**Kick-off: pair of telescopic master-slave manipulators for hot cells**

Isotope producers and fuel laboratories must handle radioactive objects behind a shielding wall. We will build them a pair of through-the-wall manipulators: an operator moves a handle outside, and a tong inside follows and lets the hand feel the load. Plan for 30 pairs a year.

**The building gives**
- Two ports of 254 mm clear bore, 740 mm apart, through a 1,000 mm concrete wall still to be cast. We supply what lines them. Their axes are 3,050 mm above the floor, over the window.
- A 24 V supply, and a crane in the cell.

**Each arm must**
- carry 20 kg anywhere in its reach, and occasionally lift 60 kg straight up;
- reach 3.6 m from the port's axis to the jaw tips, and shorten to 2.5 m. With the arm on the operator's side hanging, the hand stays 0.9 to 1.4 m above the floor at any length between;
- rise 80° from plumb into the cell with the handle within 30° of plumb;
- swing 50° to either side by hand, and allow a further 25° sideways offset between handle and tong;
- need no more than 15 N at the hand when empty;
- open its jaws 70 mm, and hold a 20 kg object without continued squeezing;
- keep its load up if power fails, and let the operator let go of a raised arm.

**Cell conditions**
- Gamma radiation and contamination. Materials inside must last, and the port must stay sealed, with no straight gap round what passes through it.
- The part inside is exchanged without anyone entering.

**Limits**
- 650 kg for the pair, including everything fixed in the wall.
- Build cost of €70,000 a pair.

We have turning, milling, gear cutting, sheet metal, welding, printing and assembly in house. Suppliers offer castings, forgings, extrusions, mouldings, springs, heat treatment, coatings, motors and electronics.

# The design

**What 20 kg does at the end of a long arm**

The load weighs 196 N. At 4.1 m it puts 196 × 4.1 = 804 N·m on the shoulder. With the extended arm's own weight I design for 1,100 N·m. The wrist sees 196 N × 0.21 m = 41 N·m. No hand holds 1,100 N·m, so locks and power drives must carry such loads.

**1. Feel through the wall: turning shafts**

Seven servo axes per unit, with sensors and cables in the radiation, would take most of the €70,000, so the hand drives the tong mechanically. Ropes straight through the wall would be hard to seal; turning shafts run in plain lip seals. Sideways swing turns the whole wall tube. One central shaft carries the fore-and-aft swing, and six 12 mm shafts round it carry wrist, grip, slide, azimuth and length offset.

The central shaft, with its coupled ends, is 30 mm alloy steel between 12:48 bevel pairs. It carries 1,100 / 4 = 275 N·m and winds up about 5° over 2 m, or 1.2° at the arm. Geared 1:1, it would wind up about 20°, all of it at the arm.

**2. Filling a 254 mm port round a turning tube**

The steel wall tube is 190 mm outside and 184 mm inside. It turns in 200 × 250 × 24 mm bearings outside the wall faces. The cell-side bearing can slide 2.5 mm in its seat, which absorbs the welded liner's length error.

A 251 mm sleeve on the tube and a 245 mm step in the liner overlap by 3 mm radially. Two steel blocks fill the tube round the shafts.

The metre of concrete puts about 2,300 kg/m² in the way of radiation, for which steel needs 2,300 / 7,850 = 0.29 m. Sleeve and step are therefore 300 mm long, and the blocks 150 mm each, with their shaft holes drilled from both ends. Blocks of 80 mm would give only 1,256 kg/m², and a 120 mm sleeve 942.

**3. Length without stooping**

One hand-driven slide would move the hand 1.1 m between the required lengths; the brief allows 0.5 m. The cell arm therefore has two telescopes: 970 mm by hand and 910 mm by power.

- The boom is an 85 mm aluminium extrusion. Its flute, in which a roller turns it, is 2.5 mm deep and could not be milled into the 2 mm wall. Four booms a pair use about 145 m a year, which justifies a die.
- Fully out, the boom keeps 240 mm between its head and its rollers. The load puts 196 × 1.25 / 0.24 + 196 = 1.2 kN on the rollers, each rated 2.5 kN.
- The middle tube is 7075 aluminium, 115 × 111 mm, on eight rollers.

**4. A strong wrist inside an 85 mm arm**

Two rope drums drive a bevel differential: together they raise the tong, opposed they twist it. Each side gives 20.6 N·m. Directly on a 28 mm radius drum that is 735 N, too near the 1.3 kN at which the 1.5 mm rope breaks. A 14:27 spur train cuts it to 381 N. A drum for the same pull without gears would be 108 mm across, wider than the boom.

**5. Offsets that hold without power**

A gear motor on the shoulder pin would need over 1,100 N·m and a brake. A Tr20 × 4 screw on a lever needs neither.

| Offset | Drive | Gives | Needs |
|---|---|---|---|
| Sideways | 21 N·m, screw at 38 % | 12.5 kN × 128 mm = 1,600 N·m | 1,100 N·m |
| Fore and aft | same | 12.5 kN × 103 mm = 1,290 N·m | 1,100 N·m |
| Length | 21 N·m worm motor, capstan of 25 mm radius | 780 N after gear losses | about 650 N with the arm level, an estimate |

The screw's thrust bearing is rated 37 kN static against a 16 kN peak. Screws and worm lock themselves.

For manual work, toothed shoes lock both swings in steps of 1.7° and 2°. A knob pinches the boom.

**6. Weights that still balance after an offset**

An ordinary spring's force would change over 970 mm of slide. A 9.5 kg lead-filled weight on ropes pulls evenly and matches both booms, wrists, handle and tong. An offset changes the angle between the two arms, so weights outside cannot balance the inner arm at every setting. That arm carries six steel plates of its own. Little sideways moment then remains, so the side drums are aluminium.

**7. A grip stronger than a hand**

At a friction of 0.5, two jaws need 196 N each to hold 20 kg. A squeeze gives only about 60 N. A knob's screw in the handle therefore presses on the lever, tightens the grip to about 200 N and holds it there.

**8. Making 30 pairs for €70,000**

Patterns for 60 housings of each type would not pay, so housings, plates and collars are turned or milled, mostly from 6061 aluminium. Flanges, balance plates and lock teeth are laser-cut; the liner is welded. Highly loaded levers and axles are 42CrMo4, wrist spur gears case-hardened steel. Bevel gears, bearings, most pulleys, ropes, motors and lead screws are bought.

Inside the cell, the upper guides of the boom and middle tube are phenolic laminate, and roller tyres PEEK. There is no acetal or PTFE.

**9. Cables**

A slack cable brings 24 V to a relay box on the master's shoulder. Short leads reach the three motors, and a coiled cord reaches the handle's switches and stop button. One offset runs at a time behind a 10 A fuse. No motor is in the cell.

**Assembly**

1. Weld the liner and cast it into the wall.
2. Fit shielding, end plates, seals and shafts to the wall tube. Slide its 150 kg in from a lift table on the operator's side, then fit bearings and seats.
3. Build capstans and rope pulleys into the gear housings; fit housings and forks.
4. Nest the telescopes, fit the wrists with handle and tong, and hang both arms.
5. Fit jacks, locks and weights.
6. Thread the ropes; set them to 220 N and the grip loop to 80 N.
7. Wire, balance and proof-load.

**Service**

- Four lever plungers release the slave housing. The crane pulls it off with arm and ropes; gears and a slotted coupling part by themselves.
- Hatches reach the capstans, and a window in the boom reaches the turnbuckles.

**Check against the brief**

- **20 kg anywhere:** to be tested. The fore-and-aft drive has only 17 % in hand, before the losses in two bevel pairs. These have to be worked out, and the lever lengthened if they use it up.
- **60 kg lift:** to be tested. The hook takes 589 N of the length drive's 780. The other 191 N must raise the telescope and overcome friction, a sum still to be done.
- **Reach and shortening:** met, 4.10 m and 2.24 m.
- **Hand height:** met. Between 0.9 and 1.4 m the arm covers 2.33 to 3.72 m.
- **Rise into the cell:** met, 90° with the handle 20° from plumb. Toward the wall, the hanging arm touches it at about 11 to 15°, before its stop.
- **Sideways:** met, 60° and 30°. The arms share one plane, so a full swing needs the neighbour moved aside first. A sideways offset also shifts the tong fore and aft by a quarter of its angle, which the operator corrects.
- **15 N when empty:** missed. I estimate 9 to 12 N of imbalance in ordinary work, but up to 39 N at the ends of both telescopes. The cure, balance plates that travel with the telescopes, adds weight: will the buyer accept 39 N there? Friction in the seals and tensioned ropes comes on top of these figures and may pass 15 N even in ordinary work; it has to be calculated, then measured.
- **Jaw opening:** met, 80 mm.
- **Holding 20 kg:** missed; it needs the knob and good friction. At 200 N against 196 the load can slip, so the jaws must press with about 400 N; knob, ropes and links have to be worked out for that, and so has the lever's travel, as the ropes will stretch at least twice as far.
- **Load stays up:** met for power failure. Letting go is missed at the wrist: elevation and twist have no lock, so a raised tong can drop. The boom's knob holds about 680 N, or 680 × 0.0425 = 29 N·m against turning, while a full load held sideways on a level arm asks 41. Against the hook's 589 N the knob has only 15 % in hand. Locks on the master's wrist, azimuth and slide capstans, 3 m up but worked from beside the handle, must hold these motions; their torques and their room next to the sideways lock have to be worked out.
- **Sealing and material life:** to be tested. For the NBR seals and EPDM jaw pads I must ask the buyer for the cell's dose.
- **No straight gap round the assembly:** missed. Along the axis, the blocks together, the sleeve and the step each give 2,355 kg/m², against about 2,300 for the concrete. But a ray that slants in between step and tube misses the cell-side block and meets only the other, 0.15 × 7,850 = 1,178 kg/m², and a little of the tube's wall. Both blocks must therefore sit inside the sleeve, end to end; their screws there have to be worked out. The step covers the 1.5 mm running gap, but 0.5 mm stays between sleeve and tube, 0.25 mm round the blocks, 0.2 mm behind the step and 1 mm round each shaft. Overlaps over these gaps have to be worked out, and a radiation survey must precede use.
- **Exchange without entry:** to be tested with the crane.
- **Ports and 24 V:** met, with 254 mm liners 740 mm apart, 3,050 mm up in the 1,000 mm wall, and 24 V motors.
- **650 kg:** missed. I estimate about 870 kg, much of it counterweights and 230 kg of it shielding. Lighter counterweights would load the hand, so will the buyer allow it?
- **€70,000:** not costed. Mechanical drive, bought gears and few dies serve it, but all parts and shop hours must be priced before release.

The model below doesn't have the capstan locks, the stronger grip, the shielding's overlaps and moved blocks or the travelling balance plates yet. It can't be released before the first three are in and the buyer has answered on hand force, weight and dose.

design.py (build123d, millimetres) builds the pieces and their assembly, and ends with product, the parts list, where each made piece names the folder of its shop programs. Its other words: bodies: what moves as one, the first standing still; joins: how the copies of a body hold; joints: a tree, each at 0 in the pose drawn; stops: copies that meet at the end of a range; loops: pins that close a linkage; couples: gears, screws, belts and cables; followers: pushed along until they touch; springs: their two ends; cables: drawn only; order: each copy with the way it comes from, and how far; show: about six seconds of the product at work; stands: false if it is held, hung or bolted down; mounted: what a wall, door or bench holds; carries: the load of its use; yearly: how many are made in a year; spec: the ratings, loads, sizes and flows of such a product; drives: what moves each axis; tools: tool points with their payload; tolerances: datums, sizes and fits that matter, by piece. Part 1 of 5:

FILE: design.py
"""A pair of through-the-wall telescopic master-slave manipulators for a hot cell, 20 kg class.

Each unit is a master arm, a wall tube with seven turning shafts, and a three-stage slave arm.
The hand powers seven motions; three gear motors offset the slave in X, Y and Z.
At full reach the rated load and the arm put 1100 N m on the Y train and 41 N m on the wrist. Ropes are set to 220 N, the grip loop to 80 N.
"""

from contextlib import contextmanager
from functools import cache
from math import acos, asin, atan, atan2, cos, degrees, hypot, pi, radians, sin, tan

from build123d import *


# ---------------------------------------------------------------- sizes

# Installation
HEIGHT, SPACING = 3050, 740
WALL = 1000
PORT = 254  # standard 10 inch wall port

# Ranges, from each axis's neutral
X_SWING, X_INDEX = 60, 30
Y_SWING, Y_INDEX = (-25, 20), (-20, 70)  # the handle swings 25 away from the wall and 20 toward it
Z_TRAVEL, Z_INDEX = 970, 910
AZIMUTH, TWIST, SQUEEZE = 170, 270, 60
ELEVATION = (-26, 114)  # from hanging: 116 below to 24 above the level

POSES = {"left": (-1, 7.5, 310, -20, -10, 200), "right": (1, -7.5, 380, 12, 2, None)}

# Common
EDGE = 0.5  # lead-in chamfer
SLIP, NIP = 0.1, 0.02  # off a spigot; off a bore that grips a bearing
ROPE, FINE_ROPE = 2, 1.5  # 7 x 19 stainless; they break at 2.3 and 1.3 kN
HEAVY_ROPE = 4  # aramid braid for pulleys of 8 diameters; it breaks at 14 kN, and holds the slave's carriage down with 2.1
PITCH = {3: 0.5, 4: 0.7, 5: 0.8, 6: 1, 8: 1.25, 10: 1.5, 12: 1.75, 16: 2}
FINE_PITCH = 1
CLEAR = {3: 3.4, 4: 4.5, 5: 5.5, 6: 6.6, 8: 9, 10: 11, 12: 13.5}

# Wall tube. At either end z runs outward from the wall's face and y is up.
LINER_D, LINER_FLANGE_D, LINER_FLANGE_T = 258, 470, 10
MOUTH_D, MOUTH_Z, MOUTH_FLARE = 268, (-30, -20), (257.2, 5)
WALL_FLANGE_D, WALL_FLANGE_Z = 384, 30
ANCHOR_R, ANCHORS = 178, 7
SEAT_D, SEAT_SPIGOT, SEAT_BORE, SEAT_SCREW_R, SEAT_SCREWS = 280, PORT - 2.5, 240, 134.5, 6
MAIN_SEAL, MAIN_SEAL_Z, PORT_RING, PORT_GROOVE = (210, SEAT_BORE, 8), 29, (242.6, 7), (-8, 1.5)
MAIN_BEARING, MAIN_Z, HOUSING_Z, CAP_Z = (200, 250, 24), 38, 62, 72
MAIN_FLOAT = 2.5  # of the bearing in the cell
SEAT_STEPS = {"master": (MAIN_SEAL_Z, MAIN_Z), "slave": (MAIN_Z - MAIN_FLOAT - MAIN_SEAL[2], MAIN_Z - MAIN_FLOAT)}  # behind the seal and the bearing
THROUGH_D, THROUGH_BORE, THROUGH_Z, THROUGH_PIN_D = 190, 184, 28, 12
THROUGH_WALL = (THROUGH_D - THROUGH_BORE) / 2
HUB_Z = (4, 86)
SHIELD_T, SHIELD_Z = 150, -275  # along the axis, the two blocks together, the sleeve and the step each stop as much as the concrete; a slanting ray can miss one block
SHIELD_SLEEVE, SHIELD_STEP = (191, 251, 300), (245, PORT - 0.4, 300)  # bore, diameter, length
HOUSING_D, HOUSING_BORE = 212, 188
MASTER_HOUSING_Z, SLAVE_HOUSING_Z = 455, 415
SHAFT_D, SHAFT_R, SHAFT_Z, SHAFT_LEAD = 12, 46, 107, 1
SHAFT_BEARING, SHAFT_SEAL = (12, 28, 8), (12, 22, 7)
Y_SHAFT_D, Y_SHAFT_Z, Y_HUB_D, Y_PIN_D, SHAFT_PIN_Z, COUPLING_PIN_Z = 30, 140, 48, 10, 124, 157
Y_BEARING, PINION_BEARING, Y_SEAL = (30, 55, 13), (30, 62, 16), (30, 47, 7)
STATIONS = {"wrist A": 210, "wrist B": 150, "grip": 330, "Z": 30, "azimuth": 270, "Z index": 90}
APEX_Z, MITRE, MITRE_BACK, MITRE_PIN = 120, (1.5, 24, 24, 7), 20.5, 27  # module, teeth, mate's teeth, face
CAPSTAN_R, CAPSTAN_TOP, CAPSTAN_HEX, CAPSTAN_SPIGOT, CAPSTAN_BEARING = 25, 43.5, 15, 12, (10, 30, 14)
MOTOR_FLAT, WORM_BOX_H = 103, 66
HATCH_W, HATCHES = 70, ((165, 255), (290, 372))
PLUNGER_Z, PLUNGER_ANGLES, PLUNGER_PIN = 79, (24, 114, 204, 294), (8, 10)

# Rope guides: each run leaves its capstan square, and two pulleys shift it into line with its shoulder sheave
LEAD_Z, GUIDE_Z, GUIDE_T, POST_D, POST_H, POST_STEM, ROPE_HOLE = 280, SLAVE_HOUSING_Z, 14, 10, 20, 12, 6
GUIDES = {"master": [((-8, 77), (-7, -60)), ((18, 64), (21, -41)), ((-17, 53), (0, -61)), ((26, 61), (22, -33)), ((14, 57), (6, -74))],
          "slave": [((-23, 48), (4, -39)), ((16, 39), (24, -37)), ((15, 59), (15, -58)), ((45, 27), (51, -51)), ((36, 19), (53, -58)), ((59, 54), (61, -51))]}

# X index and side drums
SLEEVE_D, SLEEVE_Z, SLEEVE_FLAT = 230, (470, 565), 113
RING_BEARING, RING_Z, SENSOR_Z = (180, 206, 13), (475, 540), 514
X_JACK_Z, X_TRUNNION_R, X_NUT_R, X_NUT_ANGLE, JOURNAL_D = 430, 173, 172, -36, 206
BRACKET_SCREWS, LUG_SCREWS, LUG_BASE_T = (65, 103), (-9, 9), 29
BRACKET_PINS, BRACKET_PIN_DEPTH = (49, 119), 7
LUG_HEEL_ANGLE, LUG_HEEL_T, LUG_HEEL_END, LUG_HEEL_SCREWS = 29, 14, 12, (-15, 15)
JOURNAL_SINK = 0.5  # the heads of its screws lie under the lug's seat
DRUM_D, DRUM_L, DRUM_UP, DRUM_Z = 150, 105, 222, 390
UPRIGHT_X, UPRIGHT_T, UPRIGHT_FOOT_Z, SADDLE_UP, SADDLE_TOP = 115, 10, 335, 160, 130
X_LOCK_Z, X_LOCK_W, X_LOCK_TOP, X_LOCK_END, X_LOCK_FOOT, X_KNOB = 102, 56, 119.5, 158, 16, 1320
X_STOP_D, SECTOR_R, SECTOR_T, SECTOR_SCREW_ANGLE = 16, 118, 16, 68.5
LOCK_PITCH, LOCK_DEPTH, LOCK_FLANK, LOCK_THREAD = 3.5, 2.8, 30, 30
SHOE_TEETH, SHOE_L, SHOE_T, SHOE_DROP = 5, 16, 12, 5

# Shoulders: the origin is on the pin, x along it, y toward the wall
FORK_T, FORK_L, CHEEK_X, CHEEK_T, NOSE_R = 20, 125, 81, 15, 34
CHEEK_FOOT, TIE_D, TIE_SEAT, ROPE_WINDOW = (28, 30), 8, 2.5, (46.5, 24, 55)  # the window's radius, width and half angle
AXLE_D, AXLE_X, AXLE_SEAT, STUD_T, ARM_BEARING = 25, 80, (16, 17), 12, (25, 47, 12)
PLATE_X, PLATE_T = 66, 12
Y_WHEEL, Y_PINION, WHEEL_X, DRIVE_PIN_R, PINION_PIN = (4, 48, 12, 30), (4, 12, 48, 30), 44.8, 48, 111
DRIVE_SLOT = (16.4, 16.02)  # takes up the error in the spacing of the wheel's two pins
Y_SHIFT, PINION_FLOOR, Y_PINION_PHASE, WHEEL_BUSH, LEVER_BUSH = 0.4, 93, 105, (28, 30), (28, 20)
SHEAVE_R, SHEAVE_W, THIN_W, BANK_X, SHEAVE_BEARING = 30, 6, 4, -13, (25, 37, 6)
MASTER_SHEAVES = (1, 4, 2, 5, 3)  # a spacer takes the first place, so that the X index swings no rope into the Y wheel
HORN_Z, QUADRANT_R, QUADRANT_SCREWS = (68, 84), 100, (66, 104)
Y_JACK_X, Y_TRUNNION, Y_NUT_R, Y_NUT_ANGLE = -55, (-120, 188), 141, 157.5
CLEVIS_SCREWS = [(y, z) for y in (83, 113) for z in (-42, 42)]
BRACE_Y, BRACE_T, BRACE_SCREWS = 0, 10, (94, 110)
Y_SENSOR_R, Y_SENSOR_LEAD, SENSOR_L = 60, 18, {"X": 29, "Y": 18}
TOP_DRUM_D, TOP_DRUM_AT, TOP_DRUM_L, TRIM_L = 134, (10, 378), 166, 26
TOP_DRUM_BORE, DRUM_END = 130, (6, 3)
Y_LOCK_X, Y_LOCK_Z, Y_KNOB, CLIP_Z = -102, (-137, -QUADRANT_R - 1), 1323, 156
BOX_AT, BOX_W, BOX_H, BOX_DEEP, SHEET = (-25, 173), 90, 234, 68, 2
BOARD, BOARD_HOLES, BOARD_UP = (76, 190, 1.6), [(x, y) for x in (-33, 33) for y in (-62, 62)], 8
GLANDS = {"supply": (-30, -1, 40), "handle": (30, -1, 40), "X": (-10, -1, 40), "Z": (10, -1, 40), "Y": (-20, 1, 34), "Y limits": (10, 1, 34)}
PLUGS = {"supply": (-27, -78), "handle": (12, -78), "X": (-21, 60), "Y": (-2.5, 60), "Z": (16, 60), "X limits": (-28, 76), "Y limits": (-5, 76), "Z limits": (18, 76)}

# Screw jacks: the origin is on the trunnions, z toward the motor
JACK_W, LUG_T, LUG_R, FORK_DEPTH, TRUNNION_D = 44, 8, 16, 38, 16
JACK_FLANGE_D, JACK_FLANGE_Z, JACK_SCREW_R, GEARHEAD_SCREW_R = 88, (52, 62, 72), 36, 23
JACK_BEARING, JACK_BEARING_Z, JACK_PIN_Z, KEYWAY = (15, 40, 26), 8, 40, (4.04, 7.8)
JACK_BUSH, JACK_PILOT = (18, 21, 20), (60, 2)
SCREW_D, SCREW_LEAD, SCREW_TOP, SCREW_TIP, MOTOR_END = 20, 4, -54, {"X": -270, "Y": -306}, 290

# Telescopes: the origin is at the tube's lower end
TUBE_D, TUBE_BORE = 115, 111
MASTER_OFFSET, SOCKET_Z, SOCKET_D, MASTER_TUBE_L = 40, (-175, -125), 124, 1192
MASTER_TUBE_END = SOCKET_Z[1] - 5 - MASTER_TUBE_L
GUIDE_AT, GUIDE_W, GUIDE_FLAT, GUIDE_SCREWS = (-49, -98), 16, 63, (-162, -136)
RAIL_ANGLE, RAIL, RAIL_R, RAIL_Z, RAIL_PITCHES = -63, (5, 10), 50.25, (30, 1130), 30
COLLAR_D, COLLAR_BORE, COLLAR_END, AZIMUTH_BEARING, AZIMUTH_Z = 123, 88, -92, (100, 116, 8), -86
RING_TOP, RING_BOTTOM, RING_ROPE_R, RING_ROPE_Z, AZIMUTH_STOP_R, SNAP_T = -75, -98, 61, -83, 46.5, 1.5
SMALL_R, GUIDE_R, LARGE_R = 12, 18, 32  # pitch radii of the bought pulleys
AZIMUTH_PULLEYS = {"master": (-65, -115), "slave": (-65, 35)}
AZIMUTH_PULLEY_Z = RING_ROPE_Z + GUIDE_R
RETURN_FLAT, RETURN_DEPTH, RETURN_Z, BLOCK_AXLE, BLOCK_H, BLOCK_SCREW_X = 52, 11, -40, 8, 28, 28
RUNS_X, DOWN_BOOM_Y, TURNBUCKLE_Z, BOOM_WINDOW, ADJUSTER_HOLE = (-9, -3, 3, 9), 6, -600, (100, 30), 16
Z_LOCK_ANGLE, Z_LOCK_Z, Z_KNOB, LINING_D, LINING_T = 113, -16, (40, 10, 30), 8, 3
BOOM_D, BOOM_BORE, BOOM_LAND, BOOM_L, FLUTE_ANGLE, FLUTE_R = 85, 81, 76, 1205, -150, 40
LAND_ANGLES = (-150, -30, 30, 150)
TRACK_W, TRACK_T = 18, (BOOM_D - BOOM_LAND) / 2  # the wall under each roller
ROLLER_D, ROLLER_W, ROLLER_DROP, ROLLER_LUG_H = 28, 8, 15, 22
HEAD_Z, HEAD_H, HEAD_POCKET, HEAD_BLOCK_Y, SWIVEL_BEARING = 1082, 30, 8, 36, (60, 78, 10)
Z_BUFFER_R, Z_BUFFER_T, Z_BUFFER_ARC, Z_BUFFER_Z = 55, 10, (110, 170), (20, HEAD_Z - Z_TRAVEL)  # the arc's start and sweep
ROD_AT, ROD_D, ROD_BORE, ROD_Z = (52, -87), 20, 17, (-1315, 374)  # the weight clears the socket when the rod sags
FOOT_PAD_T, FOOT_PAD_H, FOOT_PAD_ANGLES = 4, 32, (-116, -87)
WEIGHT_D, WEIGHT_BORE, WEIGHT_L, WEIGHT_CAP, WEIGHT_LOW = 56, 53, 448, 16, -1212
WEIGHT_SPIGOT, WEIGHT_LEAD_BORE, WEIGHT_ROPE_R = 14, 23, 21
WEIGHT_PULLEY, TOP_PULLEY_Z = (48, -27, -39), 300
WEIGHT_RUN = (WEIGHT_PULLEY[0] + 4, WEIGHT_PULLEY[1] + LARGE_R)  # inside the tube

# Slave arm
SLAVE_X, SLAVE_OFFSET = 26, 24  # the tubes hang under the middle of the sheaves, so the ropes do not cock the carriage
CROWN_D, CROWN_Z, OUTER_D, OUTER_BORE, OUTER_END = 180, (-153, -120, -100), 164, 160, -1770
MIDDLE_TOP, MIDDLE_L = -685, 1145
GUIDE_RODS, GUIDE_ROD_D, FOOT_LIP = [(-62, -32), (62, -32)], 10, 6
CARRIAGE_Z, CARRIAGE_X, CARRIAGE_T = -143, (-36, 38), 26
TENSION_X, TENSION_Z, HOIST_AT, BACK_RUN_AT = 67, -55, (48, -6), (36, -17)
EAR_X, EAR_Y, EAR_W, BALANCE_ARM_T = 121, -12, 44, 20
BALANCE_R, BALANCE_ANGLE, BALANCE_T, BALANCE_PLATES, BALANCE_SCREWS, LIFTING_HOLE = (395, 515), 29, 25, 3, (418, 460), (30, 470, 12)

# Wrist, handle and tong: the origin is where elevation and twist cross
WRIST_DROP, WRIST_OFFSET, WRIST_R, WRIST_X, WRIST_FLARE = 52, 5, 35, 30, (70, 5)
WRIST_GEAR, WRIST_GEAR_Z, WRIST_HEX = (1.5, 20, 20, 7), (12, 17.5), 13
SPUR_MODULE, WHEEL_TEETH, PINION_TEETH, SPUR_X, WRIST_WALL, IDLER_BUSH = 1.5, 27, 14, 23.5, 24, (15, 17, 6)
WRIST_DRUM_R, GRIP_HUB_R, GRIP_DRUM_X, GRIP_GROOVE, WRIST_SPIGOT = 28, 9, 6, (2.5, 5), 28
YOKE_BUSH, YOKE_X, YOKE_ROLLER, WRIST_SCREW_AT = (8, 16, 5), 9, (6, -4), (24, 38)
SHANK_D, SHANK_END, STEM_D, SOCKET_TOP, SET_SCREW_Z = 20, -64, 10, -50, -57
STEM_END, TWIST_ROLLER = -72.5, (4, 6)
HOOK_R, HOOK_W, HOOK_T, HOOK_TIP = 9, 8, 16, 14
GRIP_Z, GRIP_Y, GRIP_D, GRIP_L = -58, (-30, -46), 32, 80
GRIP_FLUTES, GRIP_FLUTE, GRIP_FLUTE_R = 8, (50, 4.2), 14
LEVER_AT, LEVER_R, LEVER_L, LEVER_ANGLE, LEVER_T, GRIP_LOCK_ANGLE = (-20, -100), 20, 100, -130, 12, -70
HEEL_ARM, HEEL_R, GRIP_LOCK_ARM, CHIN, GRIP_STUD = 14.5, 9, 13.5, 30, 30
DRIVE_PIVOT, GUIDE_PIVOT, LINK_L, LINK_R, LINK_T, LINK_PIN, LINK_OPEN = (34, -100), (18, -122), 60, 7.5, 6, 8, 42
TONG_STEP_Z, CRANK_L, TAIL, JAW_L, PAD = -74, 28, (16.5, 31), 66, (3, 22, 32)

# Hanging cables, from each wall tube's axis
WALL_BOX_Z = -352
SUPPLY_LOOPS = {"left": [(320, -70, -380), (300, -100, -620), (265, -140, -820), (215, -180, -885), (160, -230, -835), (130, -310, -680), (105, -420, -460), (100, -540, -280)],
                "right": [(-365, -70, -400), (-335, -100, -570), (-270, -140, -775), (-185, -190, -855), (-80, -260, -825), (10, -340, -665), (60, -440, -475), (105, -560, -235)]}
COILED_CORDS = {"left": [(122, 65, -110), (120, 90, -330), (120, 100, -520), (112, 100, -840), (92, 90, -1200), (66, 70, -1490), (10, 30, -1690)],
                "right": [(120, 30, -90), (100, 35, -260), (75, 55, -450), (65, 60, -840), (60, 60, -1200), (45, 55, -1490), (20, 35, -1740)]}
CORD_WEIGHTS = {"left": (36, -505, -330), "right": (-55, -505, -240)}

# ---------------------------------------------------------------- features

X, Y, Z = Vector(1, 0, 0), Vector(0, 1, 0), Vector(0, 0, 1)


def polar(r, angle):
    return r * cos(radians(angle)), r * sin(radians(angle))


def facing(at, out):
    """A place on a face, with its z pointing out of the metal."""
    return Plane(origin=at, z_dir=out).location


def radial(angle, r, z):
    return Rot(0, 0, angle) * Pos(r, 0, z) * Rot(0, 90, 0)


def around(count, r, z, start=0):
    return [radial(start + k * 360 / count, r, z) for k in range(count)]


def circle_of(count, r, z, out=Z, start=0):
    return [facing((*polar(r, start + k * 360 / count), z), out) for k in range(count)]


def sunk(places, depth):
    return [place * Pos(0, 0, -depth) for place in places]


def moved(frame, places):
    return [frame * place for place in places]


def section(start, outside, inside=(), edge=EDGE):
    """Half section of a round piece from steps (diameter, up to z), with its outer corners chamfered."""
    def steps(runs):
        return [Vector(d / 2, z) for (d, to), since in zip(runs, [start, *(to for _, to in runs)]) for z in (since, to)]

    corners, points = steps(outside) + steps(inside or [(0, outside[-1][1])])[::-1], []
    for a, b, c in zip(corners[-1:] + corners, corners, corners[1:] + corners[:1]):
        u, v = a - b, c - b
        broken = edge and b.X and v.cross(u).Z > 0 and min(u.length, v.length) > 3 * edge
        points += [b + u.normalized() * edge, b + v.normalized() * edge] if broken else [b]
    with BuildSketch(Plane.XZ) as half:
        Polygon(*points, align=None)
    return half.sketch


def hole(places, d, depth, kind="drill", blind=False, sink=0):
    """Drilled, reamed, bored, flat-bottomed, tapped or fine-tapped holes. A blind thread is drilled three pitches deeper."""
    points = [(0, SLIP), (sink / 2 + SLIP, SLIP), (d / 2, (d - sink) / 2)] if sink else [(0, SLIP), (d / 2, SLIP)]
    points.append((d / 2, -depth))
    if blind and kind == "tap":
        points += [((d - PITCH[d]) / 2, -depth), ((d - PITCH[d]) / 2, -depth - 3 * PITCH[d])]
    r, z = points[-1]
    with BuildPart(mode=Mode.PRIVATE) as cutter:
        with BuildSketch(Plane.XZ):
            Polygon(*points, (0, z - 0.6 * r * blind), align=None)
        revolve(axis=Axis.Z)
    with Locations(*places):
        add(cutter.part, mode=Mode.SUBTRACT)


def tapped(places, size, depth, blind=True):
    hole(places, size, depth, "tap", blind)


def reamed(places, d, depth, blind=False):
    hole(places, d, depth, "ream", blind, sink=d + 0.6)


def cleared(places, size, depth, countersunk=False):
    hole(places, CLEAR[size], depth, sink=2.24 * size * countersunk)


def block(x, y, z, mode=Mode.ADD):
    with Locations((sum(x) / 2, sum(y) / 2, sum(z) / 2)):
        Box(x[1] - x[0], y[1] - y[0], z[1] - z[0], mode=mode)


def tapered(a, ra, b, rb):
    """A lever's outline: two round ends and their tangents."""
    way, lean = degrees(atan2(b[1] - a[1], b[0] - a[0])), degrees(acos((ra - rb) / hypot(b[0] - a[0], b[1] - a[1])))
    with BuildSketch() as outline:
        for centre, r in ((a, ra), (b, rb)):
            with Locations(centre):
                Circle(r)
        Polygon(*[Vector(c) + polar(r, way + s * lean) for c, r, s in ((a, ra, -1), (b, rb, -1), (b, rb, 1), (a, ra, 1))], align=None)
    return outline.sketch


def flats(size, z):
    """Mills a hexagon on a hub."""
    with BuildSketch(Plane.XY.offset(z[0])) as waste:
        Circle(0.6 * size)
        RegularPolygon(size / 2, 6, major_radius=False, mode=Mode.SUBTRACT)
    extrude(waste.sketch, z[1] - z[0], mode=Mode.SUBTRACT)


def hexagon_bore(size, z):
    with BuildSketch(Plane.XY.offset(z[0])) as bore:
        RegularPolygon(size / 2 + 0.025, 6, major_radius=False)
    extrude(bore.sketch, z[1] - z[0], mode=Mode.SUBTRACT)


def spur_teeth(count, bore, z):
    """Involute teeth with 0.1 of backlash each, the first one on +x."""
    pitch_r, pressure = SPUR_MODULE * count / 2, radians(20)
    base, root, tip = pitch_r * cos(pressure), pitch_r - 1.25 * SPUR_MODULE, pitch_r + SPUR_MODULE

    def flank(r, side, k):
        roll = acos(min(base / r, 1))
        return polar(r, 360 * k / count + side * degrees(pi / 2 / count - 0.05 / pitch_r + tan(pressure) - pressure - tan(roll) + roll))

    with BuildSketch(Plane.XY.offset(z[0])) as outline:
        with BuildLine():
            for k in range(count):
                for side in (-1, 1):
                    Line(flank(root, side, k), flank(base, side, k))
                    ThreePointArc(*[flank(r, side, k) for r in (base, pitch_r, tip)])
                RadiusArc(flank(tip, -1, k), flank(tip, 1, k), -tip)
                RadiusArc(flank(root, 1, k), flank(root, -1, k + 1), -root)
        make_face()
        Circle(bore / 2, mode=Mode.SUBTRACT)
    extrude(outline.sketch, z[1] - z[0], dir=Z)


def jack_fork(r, length, depth=FORK_DEPTH, corner=6.5):
    """The fork that takes a jack's trunnions or nut: pins along x, base toward +y."""
    with BuildPart() as fork:
        with BuildSketch(Plane.YZ):
            Circle(r)
            Rectangle(length, 2 * r, align=(Align.MIN, Align.CENTER))
        extrude(amount=JACK_W / 2 + LUG_T - 0.1, both=True)
        with BuildSketch() as gap:
            Rectangle(JACK_W + 0.4, 2 * depth)
            if corner:
                fillet(gap.vertices(), corner)
        extrude(amount=r, both=True, mode=Mode.SUBTRACT)
    return fork.part


def roller_lugs(seats, z):
    """Pairs of lugs under a ring, for rollers at (angle, radius)."""
    with BuildSketch(Plane.XY.offset(z)) as lugs:
        for angle, r in seats:
            with Locations(*[Rot(0, 0, angle) * Pos(r - 1, side * (ROLLER_W / 2 + 3.1)) for side in (-1, 1)]):
                RectangleRounded(13, 5.8, 1)
    return lugs.sketch


def roller_places(seats, z):
    return [Rot(0, 0, angle) * facing((r, 0, z - ROLLER_DROP), Y) for angle, r in seats]


def lock_notches(r, first, last):
    """Vee notches in a rim, counted from the one straight below its centre."""
    flank = [(over * tan(radians(LOCK_FLANK)), LOCK_DEPTH - over - r) for over in (0.3, LOCK_DEPTH + 0.1)]
    with BuildSketch() as notches:
        with Locations(*[Rot(0, 0, degrees(k * LOCK_PITCH / r)) for k in range(first, last + 1)]):
            Polygon(*[(-x, y) for x, y in flank], *flank[::-1], align=None)
    return notches.sketch


def shoe_pocket(rim):
    """The pocket in which a lock shoe slides, from the place where it meets the rim."""
    with BuildSketch(Plane(rim)) as pocket:
        RectangleRounded(SHOE_TEETH * LOCK_PITCH + 0.3, SHOE_T + 8, 4.2)
    extrude(pocket.sketch, -SHOE_L - SHOE_DROP, mode=Mode.SUBTRACT)


def twist_track():
    """A loose roller lies half in the stem and half in the handle's socket, and each track lets it run half of the twist."""
    with BuildSketch() as track:
        SlotArc(Edge.make_circle(STEM_D / 2, start_angle=0.6 - TWIST / 2, end_angle=TWIST / 2 - 0.6), TWIST_ROLLER[0] + SLIP)
    return track.sketch


# Hole patterns that two or more pieces share
ANCHOR_HOLES = circle_of(ANCHORS, ANCHOR_R, WALL_FLANGE_Z, start=-90)
SEAT_HOLES = circle_of(SEAT_SCREWS, SEAT_SCREW_R, CAP_Z)
X_LOCK_HOLES = [facing((x, -130, CAP_Z + X_LOCK_FOOT), Z) for x in (-18, 18)]
X_STOP_ANGLE = X_SWING + degrees(atan(X_LOCK_W / 2 / X_LOCK_TOP) + asin(X_STOP_D / 2 / hypot(X_LOCK_W / 2, X_LOCK_TOP)))
X_STOP_HOLES = [radial(-90 + side * X_STOP_ANGLE, HOUSING_D / 2, X_LOCK_Z) for side in (-1, 1)]
SECTOR_HOLES = [radial(-90 + side * SECTOR_SCREW_ANGLE, SECTOR_R, X_LOCK_Z) for side in (-1, 1)]
X_LOCK = Plane((0, -SECTOR_R, X_LOCK_Z), x_dir=X, z_dir=Y).location
Y_LOCK = Plane((Y_LOCK_X, 0, -QUADRANT_R), x_dir=Y, z_dir=Z).location
FAR_END = Pos(0, 0, -WALL) * Rot(0, 180, 0)
THROUGH_HOLES = around(4, THROUGH_D / 2, (HUB_Z[0] + THROUGH_Z) / 2, 45)
THROUGH_PINS = around(2, THROUGH_D / 2, (HUB_Z[0] + THROUGH_Z) / 2)
SHIELD_HOLES = around(2, THROUGH_D / 2, SHIELD_Z + SHIELD_T / 2)
SLEEVE_HOLES = around(2, SHIELD_SLEEVE[1] / 2, SHIELD_Z + SHIELD_T / 2)
HUB_HOLES = around(4, HOUSING_D / 2, (HOUSING_Z + HUB_Z[1]) / 2 + 2, 45)
PLUNGER_HOLES = [radial(a, HOUSING_D / 2, PLUNGER_Z) for a in PLUNGER_ANGLES]
LEAD_PLATE_HOLES, GUIDE_PLATE_HOLES = (around(3, HOUSING_D / 2, z, 30) for z in (LEAD_Z - GUIDE_T / 2, GUIDE_Z + GUIDE_T / 2))
JOURNAL_HOLES = around(4, HOUSING_D / 2, MASTER_HOUSING_Z - 14, 75)
WORM_BOX_HOLES = [facing((x, y, MOTOR_FLAT - SHAFT_R), Z) for x in (-28, 28) for y in (-16, 16)]
X_LUG = Rot(0, 0, X_NUT_ANGLE) * Plane((X_NUT_R, 0, X_JACK_Z), x_dir=Z, z_dir=-Y).location
X_BRACKET = Plane((0, -X_TRUNNION_R, X_JACK_Z), x_dir=Z, z_dir=-X).location
LUG_HOLES = [facing((x, X_NUT_R - HOUSING_D / 2, 0), -Y) for x in LUG_SCREWS]
LUG_HEEL = Pos(0, X_NUT_R) * Rot(90 + LUG_HEEL_ANGLE, 0, 0) * Pos(0, 0, HOUSING_D / 2)
LUG_HEEL_HOLES = [LUG_HEEL * Pos(x, 0) for x in LUG_HEEL_SCREWS]
BRACKET_HOLES, BRACKET_PIN_HOLES = ([facing((x, X_TRUNNION_R - SLEEVE_FLAT, 0), -Y) for x in row] for row in (BRACKET_SCREWS, BRACKET_PINS))
X_SENSOR_HOLES = [radial(90 + side * X_INDEX, SLEEVE_D / 2, SENSOR_Z) for side in (-1, 1)]
FORK_SCREW_R = {"master": 109, "slave": 100}
CHEEK_SCREWS, CHEEK_PINS, CHEEK_SCREW_Z = (-30, 30), (-13, 13), 12
STUD_HOLES = circle_of(3, 24, STUD_T, start=60)
TRUNNION_HOLES = [facing((side * JACK_W / 2, 0, 0), X * side) for side in (-1, 1)]
JACK_HOLES = circle_of(3, JACK_SCREW_R, JACK_FLANGE_Z[0], -Z, -90)
GEARHEAD_HOLES, GEARHEAD_THREADS = (circle_of(3, GEARHEAD_SCREW_R, z, -Z, 90) for z in (JACK_FLANGE_Z[1] - JACK_PILOT[1], JACK_FLANGE_Z[2]))
PAD_SCREWS = [(y, z) for y in (-14, 32) for z in (-165, -135)]
Y_SENSORS = [polar(Y_SENSOR_R, Y_NUT_ANGLE + end + side * Y_SENSOR_LEAD) for side, end in zip((-1, 1), Y_INDEX)]
SOCKET_HOLES = [radial(a, SOCKET_D / 2, z) for a in (-128, -116, -64, -52) for z in range(-169, -136, 8)] + [radial(a, SOCKET_D / 2, -152) for a in (65, 115)]
Y_LOCK_HOLES = [facing((-PLATE_X - PLATE_T, y, sum(Y_LOCK_Z) / 2), -X) for y in (-21, 40)]
BRACE_HOLES = [facing((-PLATE_X, BRACE_Y, z), -X) for z in BRACE_SCREWS]
ROD_TOP_HOLES = [facing((PLATE_X, y, ROD_Z[1] - 4), X) for y in (-84, -69)]
ROD_FOOT_HOLES = [radial(a, TUBE_D / 2, 10) for a in (-110, -94, -74)]
CLIP_HOLES = [radial(180, TUBE_D / 2, CLIP_Z + z) for z in (13, 23)]
COLLAR_HOLES = [radial(a, TUBE_D / 2, 10) for a in (-20, 65, 135, 215)]
RAIL_PITCH = (Z_TRAVEL + HEAD_H + 5) / RAIL_PITCHES
RAIL_HOLES = {k: radial(RAIL_ANGLE, TUBE_D / 2, HEAD_Z - Z_TRAVEL - 2.5 + k * RAIL_PITCH) for k in range(-2, RAIL_PITCHES + 1)}
Z_STOP_HOLES = [RAIL_HOLES.pop(RAIL_PITCHES)]
RAIL_RIVETS = {"master": list(RAIL_HOLES.values()), "slave": [RAIL_HOLES[k] for k in (0, 7, 15, 23)]}
RETURN_BLOCK = Plane((0, RETURN_FLAT, RETURN_Z), x_dir=X, z_dir=Y).location
HEAD_BLOCK = Pos(0, HEAD_BLOCK_Y, HEAD_H)
BLOCK_HOLES = [Pos(side * BLOCK_SCREW_X, 0, 0) for side in (-1, 1)]
UP_RUN_Y, DOWN_RUN_Y = RETURN_FLAT + BLOCK_AXLE - SMALL_R, RETURN_FLAT + BLOCK_AXLE + SMALL_R
LAND_HOLES = [radial(a, BOOM_D / 2, 0) for a in LAND_ANGLES]
BOOM_TRACKS = [(FLUTE_ANGLE + k * 120, BOOM_D / 2 if k else FLUTE_R) for k in range(3)]
BOOM_ROLLERS = [(a, r + ROLLER_D / 2 + 0.05) for a, r in BOOM_TRACKS]
SPIGOT_FLAT = Rot(0, 0, FLUTE_ANGLE) * Pos(FLUTE_R - TRACK_T - 0.15, 0)  # on the plug and the wrist, under the flute
FOOT_ROLLERS = [(a, (TUBE_D + ROLLER_D) / 2 + 0.05) for a in (0, 36, 72, 110, 147, 203, 250, 315)]  # three or four share the load at any swing
CROWN_HOLES = [radial(side * a, CROWN_D / 2, sum(CROWN_Z[:2]) / 2) for side in (-1, 1) for a in (45, 90, 135)]
EAR_SCREWS, EAR_PINS = ([(EAR_Y - side * 12, CROWN_Z[2] - 10), (EAR_Y + side * 12, CROWN_Z[0] + 12)] for side in (1, -1))
CROWN_PLATE_HOLES = {size: [facing((x - SLAVE_X, side * y, CROWN_Z[2]), -Z) for side in (-1, 1)] for size, x, y in ((10, -63, 46), (6, PLATE_X + PLATE_T / 2, 14))}
FOOT_HOLES = around(3, OUTER_D / 2, 10, 105)
TENSION_R = hypot(TENSION_X, SLAVE_OFFSET)
FOOT_PULLEY = radial(degrees(atan2(SLAVE_OFFSET, -TENSION_X) + asin(GUIDE_R / TENSION_R)), (TENSION_R ** 2 - GUIDE_R ** 2) ** 0.5, 10)
TENSION_END = tuple((FOOT_PULLEY * Pos(0, GUIDE_R)).position)[:2]
TENSION_PULLEYS = [Plane((side * (TENSION_X - GUIDE_R), SLAVE_OFFSET, TENSION_Z), x_dir=X, z_dir=-Y).location for side in (1, -1)]
RING_CLAMPS = around(2, 64, RING_BOTTOM + 8.2)
IDLER_AT = (-WRIST_OFFSET, ((SPUR_MODULE * WHEEL_TEETH) ** 2 - WRIST_OFFSET ** 2) ** 0.5)
DRUM_AT = (-WRIST_OFFSET, IDLER_AT[1] + SPUR_MODULE * (WHEEL_TEETH + PINION_TEETH) / 2)
HOOK_SEAT = facing((-WRIST_X, *IDLER_AT), -X)
PISTON_HOLES = around(3, OUTER_BORE / 2 - 0.3, -13, 10)


def azimuth_runs(arm):
    """Where the two azimuth ropes come down to their pulleys."""
    return [tuple((Rot(0, 0, a) * Pos(COLLAR_D / 2 + 4, side * GUIDE_R)).position)[:2] for a, side in zip(AZIMUTH_PULLEYS[arm], (-1, 1))]


def rope_plane(arm, k):
    """Where a motion's loop crosses the shoulder. On the slave each hand motion has a thin sheave on either side, one for each run."""
    if arm == "master":
        return BANK_X + SHEAVE_W * (MASTER_SHEAVES[k] + 0.5)
    return BANK_X + k * (SHEAVE_W + 2 * THIN_W) + SHEAVE_W / 2 + THIN_W * (k < 5)


def station_angle(arm, motion):
    return STATIONS[motion] if arm == "master" else 180 - STATIONS[motion]


def station(angle):
    """The apex of a mitre pair, with z along the capstan's radial axis."""
    return radial(angle, SHAFT_R, APEX_Z)


def motions(arm):
    return list(STATIONS)[:5 + (arm == "slave")]


def upper_side(arm, motion):
    """The side of its capstan, along the station's y, from which a loop's upper run leaves."""
    return -1 if 90 < station_angle(arm, motion) % 360 < 270 else 1


def drum_side(arm, motion):
    """The side of its wrist drum, along y, on which a loop's upper run arrives."""
    return 1 if motion == "wrist B" or (motion, arm) == ("grip", "slave") else -1


@cache
def guide_pair(arm, k, side):
    """The lead pulley and the guide pulley of a run. Each has z along its post and the straight rope at +x."""
    motion = motions(arm)[k]
    start = (station(station_angle(arm, motion)) * Pos(APEX_Z - LEAD_Z - POST_H, upper_side(arm, motion) * side * CAPSTAN_R, (MITRE_BACK + CAPSTAN_TOP) / 2)).position
    end = Vector(*GUIDES[arm][k][side < 0], GUIDE_Z - POST_H)
    back = (end - Vector(rope_plane(arm, k) - side, side * SHEAVE_R, PIN_Z[arm])).normalized()
    return [Plane(at, x_dir=post.cross(at - other).cross(post), z_dir=post).location * Pos(-SMALL_R, 0) for at, other, post in ((start, end, Z), (end, start, back))]


def guide_posts(arm, row):
    return [guide_pair(arm, k, side)[row] for k in range(len(motions(arm))) for side in (1, -1)]


def post_holes(posts, thick):
    hole(sunk(posts, POST_H - 3), POST_D, thick + 6, "ream")
    hole([post * Pos(SMALL_R, 0, 1 - POST_H) for post in posts], ROPE_HOLE, thick + 3)


# ---------------------------------------------------------------- wall tube


def make_liner():
    with BuildPart() as p:
        revolve(section(-WALL - MOUTH_Z[1], [(LINER_D, MOUTH_Z[1])], [(PORT, MOUTH_Z[1])], 0), Axis.Z)
    return p.part


def make_liner_mouth():  # its turned bore seals on the port ring, and its flare leads the ring in
    flare, deep = MOUTH_FLARE
    with BuildPart() as p:
        revolve(section(MOUTH_Z[0], [(MOUTH_D, LINER_FLANGE_T)], [(LINER_D + 0.4, MOUTH_Z[1]), (PORT, LINER_FLANGE_T)]), Axis.Z)
        with Locations((0, 0, LINER_FLANGE_T - deep / 2)):
            Cone(PORT / 2, flare / 2, deep, mode=Mode.SUBTRACT)
    return p.part


def shield_ring(bore, d, length):
    start = SHIELD_Z + (SHIELD_T - length) / 2
    revolve(section(start, [(d, start + length)], [(bore, start + length)], 0), Axis.Z)


def make_shield_sleeve():  # fills the port round the through tube
    with BuildPart() as p:
        shield_ring(*SHIELD_SLEEVE)
        cleared(SLEEVE_HOLES, 8, (SHIELD_SLEEVE[1] - SHIELD_SLEEVE[0]) / 2 + 1, countersunk=True)
    return p.part


def make_shield_step():  # in the liner, it covers the running gap round the shield sleeve
    with BuildPart() as p:
        shield_ring(*SHIELD_STEP)
    return p.part


def make_liner_flange():
    with BuildPart() as p:
        with BuildSketch():
            Circle(LINER_FLANGE_D / 2)
            Circle(MOUTH_D / 2 + 0.2, mode=Mode.SUBTRACT)
        extrude(amount=LINER_FLANGE_T)
        tapped(sunk(ANCHOR_HOLES, WALL_FLANGE_Z - LINER_FLANGE_T), 10, LINER_FLANGE_T, blind=False)
    return p.part


def make_wall_flange():
    thick = WALL_FLANGE_Z - LINER_FLANGE_T
    with BuildPart() as p:
        with BuildSketch(Plane.XY.offset(LINER_FLANGE_T)):
            Circle(WALL_FLANGE_D / 2)
            Circle(MOUTH_FLARE[0] / 2, mode=Mode.SUBTRACT)
        extrude(amount=thick)
        cleared(ANCHOR_HOLES, 10, thick)
        tapped(sunk(SEAT_HOLES, CAP_Z - WALL_FLANGE_Z), 6, thick, blind=False)
    return p.part


def bearing_seat(seal_z, shoulder_z):
    with BuildPart() as p:
        revolve(section(PORT_GROOVE[0] - 6, [(SEAT_SPIGOT, PORT_GROOVE[0]), (PORT_RING[0], PORT_GROOVE[1]), (SEAT_SPIGOT, LINER_FLANGE_T + 1), (MOUTH_FLARE[0] - 0.6, WALL_FLANGE_Z), (SEAT_D, HOUSING_Z)],
                        [(226, seal_z), (SEAT_BORE, shoulder_z), (MAIN_BEARING[1], HOUSING_Z)]), Axis.Z)
        cleared(sunk(SEAT_HOLES, CAP_Z - HOUSING_Z), 6, HOUSING_Z - WALL_FLANGE_Z)
    return p.part


def make_bearing_seat():
    return bearing_seat(*SEAT_STEPS["master"])


def make_floating_seat():  # the outer ring slides in its greased H7 bore, and takes up the welded liner's error in length
    return bearing_seat(*SEAT_STEPS["slave"])


def make_bearing_cap():
    with BuildPart() as p:
        with BuildSketch(Plane.XY.offset(HOUSING_Z)):
            Circle(SEAT_D / 2)
            Circle(SEAT_BORE / 2, mode=Mode.SUBTRACT)
        extrude(amount=CAP_Z - HOUSING_Z)
        cleared(SEAT_HOLES, 6, CAP_Z - HOUSING_Z)
        tapped(sunk(X_LOCK_HOLES, X_LOCK_FOOT), 8, CAP_Z - HOUSING_Z, blind=False)
    return p.part


def make_x_lock_block():
    with BuildPart() as p:
        with BuildSketch(Plane.YZ):
            Polygon((-X_LOCK_END, CAP_Z), (-X_LOCK_TOP, CAP_Z), (-X_LOCK_TOP, X_LOCK_Z + 18), (12 - X_LOCK_END, X_LOCK_Z + 18), (-X_LOCK_END, X_LOCK_Z + 14), align=None)
        extrude(amount=X_LOCK_W / 2, both=True)
        shoe_pocket(X_LOCK)
        hole(sunk(X_LOCK_HOLES, -33), 15, 33, "flat")
        cleared(X_LOCK_HOLES, 8, X_LOCK_FOOT)
        tapped([facing((0, -X_LOCK_END, X_LOCK_Z), -Y)], 12, X_LOCK_END - SECTOR_R - SHOE_L - SHOE_DROP, blind=False)
    return p.part


def make_x_lock_sector():  # lies between the two stop pins, which take its torque
    notches = int(radians(X_SWING) * SECTOR_R / LOCK_PITCH) + SHOE_TEETH // 2
    with BuildPart() as p:
        with BuildSketch(Plane.XY.offset(X_LOCK_Z)):
            Circle(SECTOR_R)
            Circle(HOUSING_D / 2, mode=Mode.SUBTRACT)
            with Locations(*[Rot(0, 0, side * X_STOP_ANGLE) * Pos(side * (SECTOR_R - X_STOP_D / 2 - 0.05), 0) for side in (-1, 1)]):
                Rectangle(2 * SECTOR_R, 3 * SECTOR_R, mode=Mode.SUBTRACT)
            add(lock_notches(SECTOR_R, -notches, notches), mode=Mode.SUBTRACT)
        extrude(amount=SECTOR_T / 2, both=True)
        cleared(SECTOR_HOLES, 6, SECTOR_R - HOUSING_D / 2 + 1, countersunk=True)
    return p.part


def lock_rod(d, length):
    with BuildPart() as p:
        revolve(section(-length, [(d, 0)]), Axis.Z)
    return p.part


X_ROD_L, Y_ROD_L = X_KNOB - SECTOR_R - SHOE_L, Y_KNOB - QUADRANT_R - SHOE_L


def make_x_lock_rod():
    return lock_rod(12, X_ROD_L)


def make_y_lock_rod():
    return lock_rod(10, Y_ROD_L)


def make_lock_shoe():  # its pointed teeth find the nearest notches by themselves, and share the load
    r, flank, half = (QUADRANT_R + SECTOR_R) / 2, tan(radians(LOCK_FLANK)), SHOE_TEETH * LOCK_PITCH / 2
    tooth = [(side * ((LOCK_DEPTH - into) * flank - 0.02), into - r) for side in (1, -1) for into in (-0.2, LOCK_DEPTH - 0.5)[::side]]
    teeth = [Vector(corner).rotate(Axis.Z, degrees((SHOE_TEETH // 2 - k) * LOCK_PITCH / r)) + (0, r) for k in range(SHOE_TEETH) for corner in tooth]
    with BuildPart() as p:
        with BuildSketch(Plane.XZ):
            Polygon((-half, teeth[0].Y), (-half, -SHOE_L), (half, -SHOE_L), (half, teeth[0].Y), *teeth[1:-1], align=None)
        extrude(amount=SHOE_T / 2, both=True)
    return p.part


def make_lining():  # bonded to the two screws that pinch the master's boom
    with BuildPart() as p:
        revolve(section(0, [(LINING_D, LINING_T)], edge=0), Axis.Z)
    return p.part


def make_through_tube():
    with BuildPart() as p:
        revolve(section(-WALL - THROUGH_Z, [(THROUGH_D, THROUGH_Z)], [(THROUGH_BORE, THROUGH_Z)], 0), Axis.Z)
        cleared(THROUGH_HOLES + SHIELD_HOLES + moved(FAR_END, THROUGH_HOLES + SHIELD_HOLES), 8, THROUGH_WALL + 1)
        reamed(THROUGH_PINS + moved(FAR_END, THROUGH_PINS), THROUGH_PIN_D, THROUGH_WALL + 1)  # dowels clock the end plates and carry the X torque
    return p.part


def make_end_plate():  # carries the bearings and lip seals of all seven shafts
    back, front = HUB_Z
    with BuildPart() as p:
        revolve(section(back, [(THROUGH_BORE - 0.3, THROUGH_Z), (MAIN_SEAL[0], MAIN_Z), (MAIN_BEARING[0], HOUSING_Z), (HOUSING_BORE - SLIP, front)],
                        [(Y_SEAL[1], back + Y_SEAL[2]), (Y_SHAFT_D + 10, front - Y_BEARING[2]), (Y_BEARING[1] - NIP, front)]), Axis.Z)
        for z, out, (_, d, deep) in ((front, Z, SHAFT_BEARING), (back, -Z, SHAFT_SEAL)):
            hole(circle_of(len(STATIONS), SHAFT_R, z, out, 30), d - NIP, deep, "bore", sink=d + 1)
        hole(circle_of(len(STATIONS), SHAFT_R, front - SHAFT_BEARING[2], start=30), 18, front - back - SHAFT_BEARING[2] - SHAFT_SEAL[2])
        tapped(sunk(THROUGH_HOLES, THROUGH_WALL), 8, 15)
        reamed(sunk(THROUGH_PINS, THROUGH_WALL), THROUGH_PIN_D, 18, blind=True)
        hole(sunk(PLUNGER_HOLES, 12), PLUNGER_PIN[0], PLUNGER_PIN[1] + 1, "ream", blind=True, sink=PLUNGER_PIN[0] + 1)
        tapped(sunk(HUB_HOLES, 12), 8, 12)
    return p.part


def make_shield_block():
    with BuildPart() as p:
        revolve(section(SHIELD_Z, [(THROUGH_BORE - 0.5, SHIELD_Z + SHIELD_T)], [(Y_SHAFT_D + 2, SHIELD_Z + SHIELD_T)], 1), Axis.Z)
        hole(circle_of(len(STATIONS), SHAFT_R, SHIELD_Z + SHIELD_T, start=30), SHAFT_D + 2, SHIELD_T)
        tapped(sunk(SHIELD_HOLES, THROUGH_WALL), 8, 15)
    return p.part


def pinned_shaft(d, ends, pin, places):
    """Both ends taper by 30 degrees, to pass the lip seals and start the bearings (DIN 3760)."""
    (low, high), lead, taper = ends, SHAFT_LEAD, SHAFT_LEAD / tan(radians(30))
    with BuildPart() as p:
        with BuildSketch(Plane.XZ):
            Polygon((0, low), (d / 2 - lead, low), (d / 2, low + taper), (d / 2, high - taper), (d / 2 - lead, high), (0, high), align=None)
        revolve(axis=Axis.Z)
        reamed([radial(0, d / 2, z) for z in places], pin, d)
    return p.part


def make_through_shaft():
    return pinned_shaft(SHAFT_D, (-WALL - SHAFT_Z, SHAFT_Z), 4, (APEX_Z - MITRE_PIN, MITRE_PIN - APEX_Z - WALL))


def make_y_shaft():
    return pinned_shaft(Y_SHAFT_D, (-WALL - Y_SHAFT_Z, Y_SHAFT_Z), Y_PIN_D, (SHAFT_PIN_Z, -WALL - SHAFT_PIN_Z))


FORK_Z = {"master": SLEEVE_Z[1], "slave": SLAVE_HOUSING_Z}
PIN_Z = {arm: z + FORK_T + FORK_L for arm, z in FORK_Z.items()}

def make_master_stub_shaft():
    return pinned_shaft(Y_SHAFT_D, (Y_SHAFT_Z + 1, PIN_Z["master"] - PINION_FLOOR - 1), Y_PIN_D, (COUPLING_PIN_Z, PIN_Z["master"] - PINION_PIN))


def make_slave_stub_shaft():
    return pinned_shaft(Y_SHAFT_D, (Y_SHAFT_Z + 1, PIN_Z["slave"] - PINION_FLOOR - 1), Y_PIN_D, (COUPLING_PIN_Z, PIN_Z["slave"] - PINION_PIN))


def coupling_sleeve():
    revolve(section(SHAFT_PIN_Z - 14, [(Y_HUB_D, COUPLING_PIN_Z + 14)], [(Y_SHAFT_D + 0.05, COUPLING_PIN_Z + 14)]), Axis.Z)
    hole([radial(0, Y_HUB_D / 2, COUPLING_PIN_Z)], Y_PIN_D, Y_HUB_D, "ream")


def make_shaft_coupling():
    with BuildPart() as p:
        coupling_sleeve()
        hole([radial(0, Y_HUB_D / 2, SHAFT_PIN_Z)], Y_PIN_D + 0.03, Y_HUB_D, "ream")
    return p.part


def make_slave_coupling():  # its open slot slides off the Y shaft's cross pin
    with BuildPart() as p:
        coupling_sleeve()
        block((-Y_HUB_D, Y_HUB_D), (-Y_PIN_D / 2 - 0.02, Y_PIN_D / 2 + 0.02), (SHAFT_PIN_Z - 14, SHAFT_PIN_Z + Y_PIN_D / 2 + SLIP), Mode.SUBTRACT)
    return p.part


def make_capstan():  # holds the 10.3 turns that a wrist loop runs through, and three dead turns
    top, seat, ends = CAPSTAN_TOP, CAPSTAN_TOP - CAPSTAN_BEARING[2], CAPSTAN_R - 5.5
    with BuildPart() as p:
        revolve(section(14.5, [(17, MITRE_BACK), (53, MITRE_BACK + 1), (2 * CAPSTAN_R - ROPE, top - 1), (53, top)], [(6, seat - 2), (22, seat), (CAPSTAN_BEARING[1] - NIP, top)]), Axis.Z)
        flats(CAPSTAN_HEX, (14.5, MITRE_BACK))
        hole(circle_of(2, ends, top, start=90), 5.5, top - MITRE_BACK)  # a rope's crimped stop lies in each of these,
        hole([radial(90, CAPSTAN_R - 1, MITRE_BACK + 2.7), radial(-90, CAPSTAN_R - 1, top - 2.7)], 2.5, 3)  # and only the rope passes here
    return p.part


def make_capstan_axle():
    wall = HOUSING_BORE / 2 - SHAFT_R
    with BuildPart() as p:
        revolve(section(CAPSTAN_TOP - CAPSTAN_BEARING[2], [(CAPSTAN_BEARING[0], CAPSTAN_TOP), (15, CAPSTAN_TOP + 1), (22, wall - 0.62), (CAPSTAN_SPIGOT - 0.03, wall + 7)], edge=0.3), Axis.Z)
        tapped([Pos(0, 0, wall + 7)], 8, 8)
    return p.part


def housing_holes(angles):
    """Two hatches on top let a hand reach the capstans and the guide pulleys"""
    with BuildSketch(Plane.XZ) as hatches:
        for start, end in HATCHES:
            with Locations((0, (start + end) / 2)):
                RectangleRounded(HATCH_W, end - start, 20)
    extrude(hatches.sketch, -HOUSING_D, mode=Mode.SUBTRACT)
    cleared(LEAD_PLATE_HOLES, 6, 13, countersunk=True)
    hole([radial(a, HOUSING_D / 2, APEX_Z) for a in angles], CAPSTAN_SPIGOT, 13, "ream", sink=2.24 * 8)


def make_master_housing():
    top = STATIONS["Z index"]
    with BuildPart() as p:
        revolve(section(HOUSING_Z, [(HOUSING_D, MASTER_HOUSING_Z)], [(HOUSING_BORE, MASTER_HOUSING_Z)], 0), Axis.Z)
        block((-40, 40), (MOTOR_FLAT, HOUSING_D), (APEX_Z - 37, APEX_Z + 37), Mode.SUBTRACT)
        hole([radial(top, MOTOR_FLAT, APEX_Z)], 40, 14, "bore")
        housing_holes([a for a in STATIONS.values() if a != top])
        cleared(HUB_HOLES, 8, 13, countersunk=True)
        hole(JOURNAL_HOLES, CLEAR[8], 13, sink=2.24 * 8 + 2 * JOURNAL_SINK)
        cleared(GUIDE_PLATE_HOLES, 6, 13, countersunk=True)
        tapped(moved(station(top), WORM_BOX_HOLES), 5, 12, blind=False)
        tapped(moved(X_LUG, LUG_HOLES + LUG_HEEL_HOLES), 8, 13, blind=False)
        reamed([X_LUG * LUG_HEEL], 10, 13)
        tapped([*around(2, HOUSING_D / 2, UPRIGHT_FOOT_Z), radial(90, HOUSING_D / 2, DRUM_Z)], 10, 13, blind=False)
        reamed(X_STOP_HOLES, X_STOP_D, 13)
        tapped(sunk(SECTOR_HOLES, SECTOR_R - HOUSING_D / 2), 6, 13, blind=False)
    return p.part


def make_slave_housing():  # with its four plungers drawn, it pulls off the wall tube with the whole slave arm, ropes and all
    with BuildPart() as p:
        revolve(section(HOUSING_Z, [(HOUSING_D, SLAVE_HOUSING_Z)], [(HOUSING_BORE, SLAVE_HOUSING_Z)], 0), Axis.Z)
        housing_holes(STATIONS.values())
        tapped(PLUNGER_HOLES, 12, 13, blind=False)
        tapped(circle_of(6, FORK_SCREW_R["slave"], SLAVE_HOUSING_Z, start=30), 6, 15)
    return p.part


def guide_plate(z, posts, screw_holes):
    """Carries a row of pulleys; the one nearest the fork also holds the bearing that steadies the Y pinion's shaft."""
    with BuildPart() as p:
        revolve(section(z, [(HOUSING_BORE - SLIP, z + GUIDE_T)], [(Y_BEARING[1] - NIP, z + GUIDE_T)]), Axis.Z)
        post_holes(posts, GUIDE_T)
        tapped(sunk(screw_holes, 12), 6, 14)
    return p.part


def make_master_lead_plate():
    return guide_plate(LEAD_Z - GUIDE_T, guide_posts("master", 0), LEAD_PLATE_HOLES)


def make_master_guide_plate():
    return guide_plate(GUIDE_Z, guide_posts("master", 1), GUIDE_PLATE_HOLES)


def make_slave_lead_plate():
    return guide_plate(LEAD_Z - GUIDE_T, guide_posts("slave", 0), LEAD_PLATE_HOLES)


def make_index_journal():
    clip = RING_Z[1] + RING_BEARING[2]
    with BuildPart() as p:
        revolve(section(MASTER_HOUSING_Z - 26, [(HOUSING_BORE - SLIP, MASTER_HOUSING_Z), (JOURNAL_D, SLEEVE_Z[0] - 2), (187, RING_Z[0]), (RING_BEARING[0], clip),
                                                (177, clip + 2.5), (RING_BEARING[0], clip + 8)], [(160, clip + 8)]), Axis.Z)
        tapped(sunk(JOURNAL_HOLES, 12), 8, 15, blind=False)
        hole([radial(90, RING_BEARING[0] / 2, SENSOR_Z)], 10, 11)  # a limit sensor drops out over this hole
    return p.part


def make_index_sleeve():
    (back, front), seat = SLEEVE_Z, RING_BEARING[1] - 2 * NIP
    with BuildPart() as p:
        revolve(section(back, [(SLEEVE_D, front)], [(seat, RING_Z[0] + RING_BEARING[2]), (199, RING_Z[1]), (seat, front)], 1), Axis.Z)
        block((-30, 30), (-SLEEVE_D, -SLEEVE_FLAT), SLEEVE_Z, Mode.SUBTRACT)
        tapped(circle_of(6, FORK_SCREW_R["master"], front), 6, 13)
        tapped(moved(X_BRACKET, BRACKET_HOLES), 12, 14, blind=False)
        hole(moved(X_BRACKET, BRACKET_PIN_HOLES), 12, BRACKET_PIN_DEPTH, "bore", sink=12.6)
        hole(X_SENSOR_HOLES, 8, 16, "fine")
    return p.part


def fork_plate(arm):
    """No rope touches it: the master's windows leave room for the X index, and the slave's plate carries the guide pulleys."""
    bores = [(52, FORK_T - PINION_BEARING[2]), (PINION_BEARING[1] - 2 * NIP, FORK_T)]
    r, width, half = ROPE_WINDOW
    with BuildPart() as p:
        if arm == "master":
            revolve(section(-3, [(RING_BEARING[1] - 2 * SLIP, 0), (SLEEVE_D, FORK_T)], bores), Axis.Z)
            with BuildSketch():
                for middle in (90, 270):
                    SlotArc(Edge.make_circle(r, start_angle=middle - half, end_angle=middle + half), width)
            extrude(amount=FORK_T, both=True, mode=Mode.SUBTRACT)
        else:
            revolve(section(-3, [(SLEEVE_D, FORK_T)], [(HOUSING_D + 0.2, 0), *bores]), Axis.Z)
            post_holes(moved(Pos(0, 0, -FORK_Z[arm]), guide_posts(arm, 1)), FORK_T)
        cleared(circle_of(6, FORK_SCREW_R[arm], FORK_T, start=30 * (arm == "slave")), 6, FORK_T)
        cheeks = [facing((side * CHEEK_X, y, CHEEK_SCREW_Z), -Z) for side in (-1, 1) for y in CHEEK_SCREWS]
        hole(sunk(cheeks, -CHEEK_SCREW_Z - 3), 20, CHEEK_SCREW_Z + 3, "flat")
        cleared(cheeks, 12, FORK_T - CHEEK_SCREW_Z)
        reamed([Pos(side * CHEEK_X, y, FORK_T) for side in (-1, 1) for y in CHEEK_PINS], 8, 13, blind=True)
    return p.part


def make_master_fork_plate():
    return fork_plate("master")


def make_slave_fork_plate():
    return fork_plate("slave")


def make_cheek():
    """Lies with x toward the wall and z inward. Its foot takes the Y wheel's thrust on two M12 screws, and the tooth force on two dowels."""
    high, wide = CHEEK_FOOT
    with BuildPart() as p:
        with BuildSketch():
            add(tapered((0, 0), NOSE_R, (FORK_L, 0), 44))
            with Locations((FORK_L, 0)):
                Rectangle(60, 100, align=(Align.MIN, Align.CENTER), mode=Mode.SUBTRACT)
        extrude(amount=wide)
        block((-FORK_L, FORK_L - high), (-50, 50), (CHEEK_T, wide), Mode.SUBTRACT)
        hole([Pos(0, 0, CHEEK_T)], 30, CHEEK_T + EDGE, "bore")
        tapped(sunk(STUD_HOLES, STUD_T - CHEEK_T), 6, CHEEK_T, blind=False)
        tapped([facing((FORK_L, y, CHEEK_T), X) for y in CHEEK_SCREWS], 12, 18)
        reamed([facing((FORK_L, y, CHEEK_T), X) for y in CHEEK_PINS], 8, 13, blind=True)
        for x, thick in zip(QUADRANT_SCREWS, (CHEEK_T, wide)):
            tapped([facing((x, 0, 0), -Z)], 10, thick, blind=False)
    return p.part


def make_quadrant():  # on the master's left cheek; the Y lock's shoe seats in its notches
    rim = Y_SWING[0] - 95, Y_SWING[1] - 82
    ends = [round(radians(end) * QUADRANT_R / LOCK_PITCH) + side * (SHOE_TEETH // 2) for side, end in zip((-1, 1), Y_SWING)]
    with BuildPart() as p:
        with BuildSketch():
            add(tapered((0, 0), NOSE_R + 12, (QUADRANT_SCREWS[1], 0), 14))
            with BuildLine():
                Polyline(polar(QUADRANT_R, rim[0]), (-NOSE_R - 12, 0), (QUADRANT_SCREWS[1], 0), (QUADRANT_SCREWS[1] + 8, -11), polar(QUADRANT_R, rim[1]))
                CenterArc((0, 0), QUADRANT_R, rim[0], rim[1] - rim[0])
            make_face()
            Circle(NOSE_R + 0.15, mode=Mode.SUBTRACT)
            add(lock_notches(QUADRANT_R, *ends), mode=Mode.SUBTRACT)
        extrude(amount=STUD_T)
        cleared([facing((x, 0, 0), -Z) for x in QUADRANT_SCREWS], 10, STUD_T, countersunk=True)
    return p.part


def make_pivot_stud():
    """A tie rod through both studs and the axle makes the two cheeks share the Y wheel's thrust."""
    inner = AXLE_X - CHEEK_X - CHEEK_T
    with BuildPart() as p:
        revolve(section(inner - 14, [(AXLE_SEAT[0] - 0.04, inner), (29.96, 0), (2 * NOSE_R, STUD_T)], [(TIE_D + 0.5, TIE_SEAT), (20, STUD_T)]), Axis.Z)
        cleared(STUD_HOLES, 6, STUD_T, countersunk=True)
    return p.part
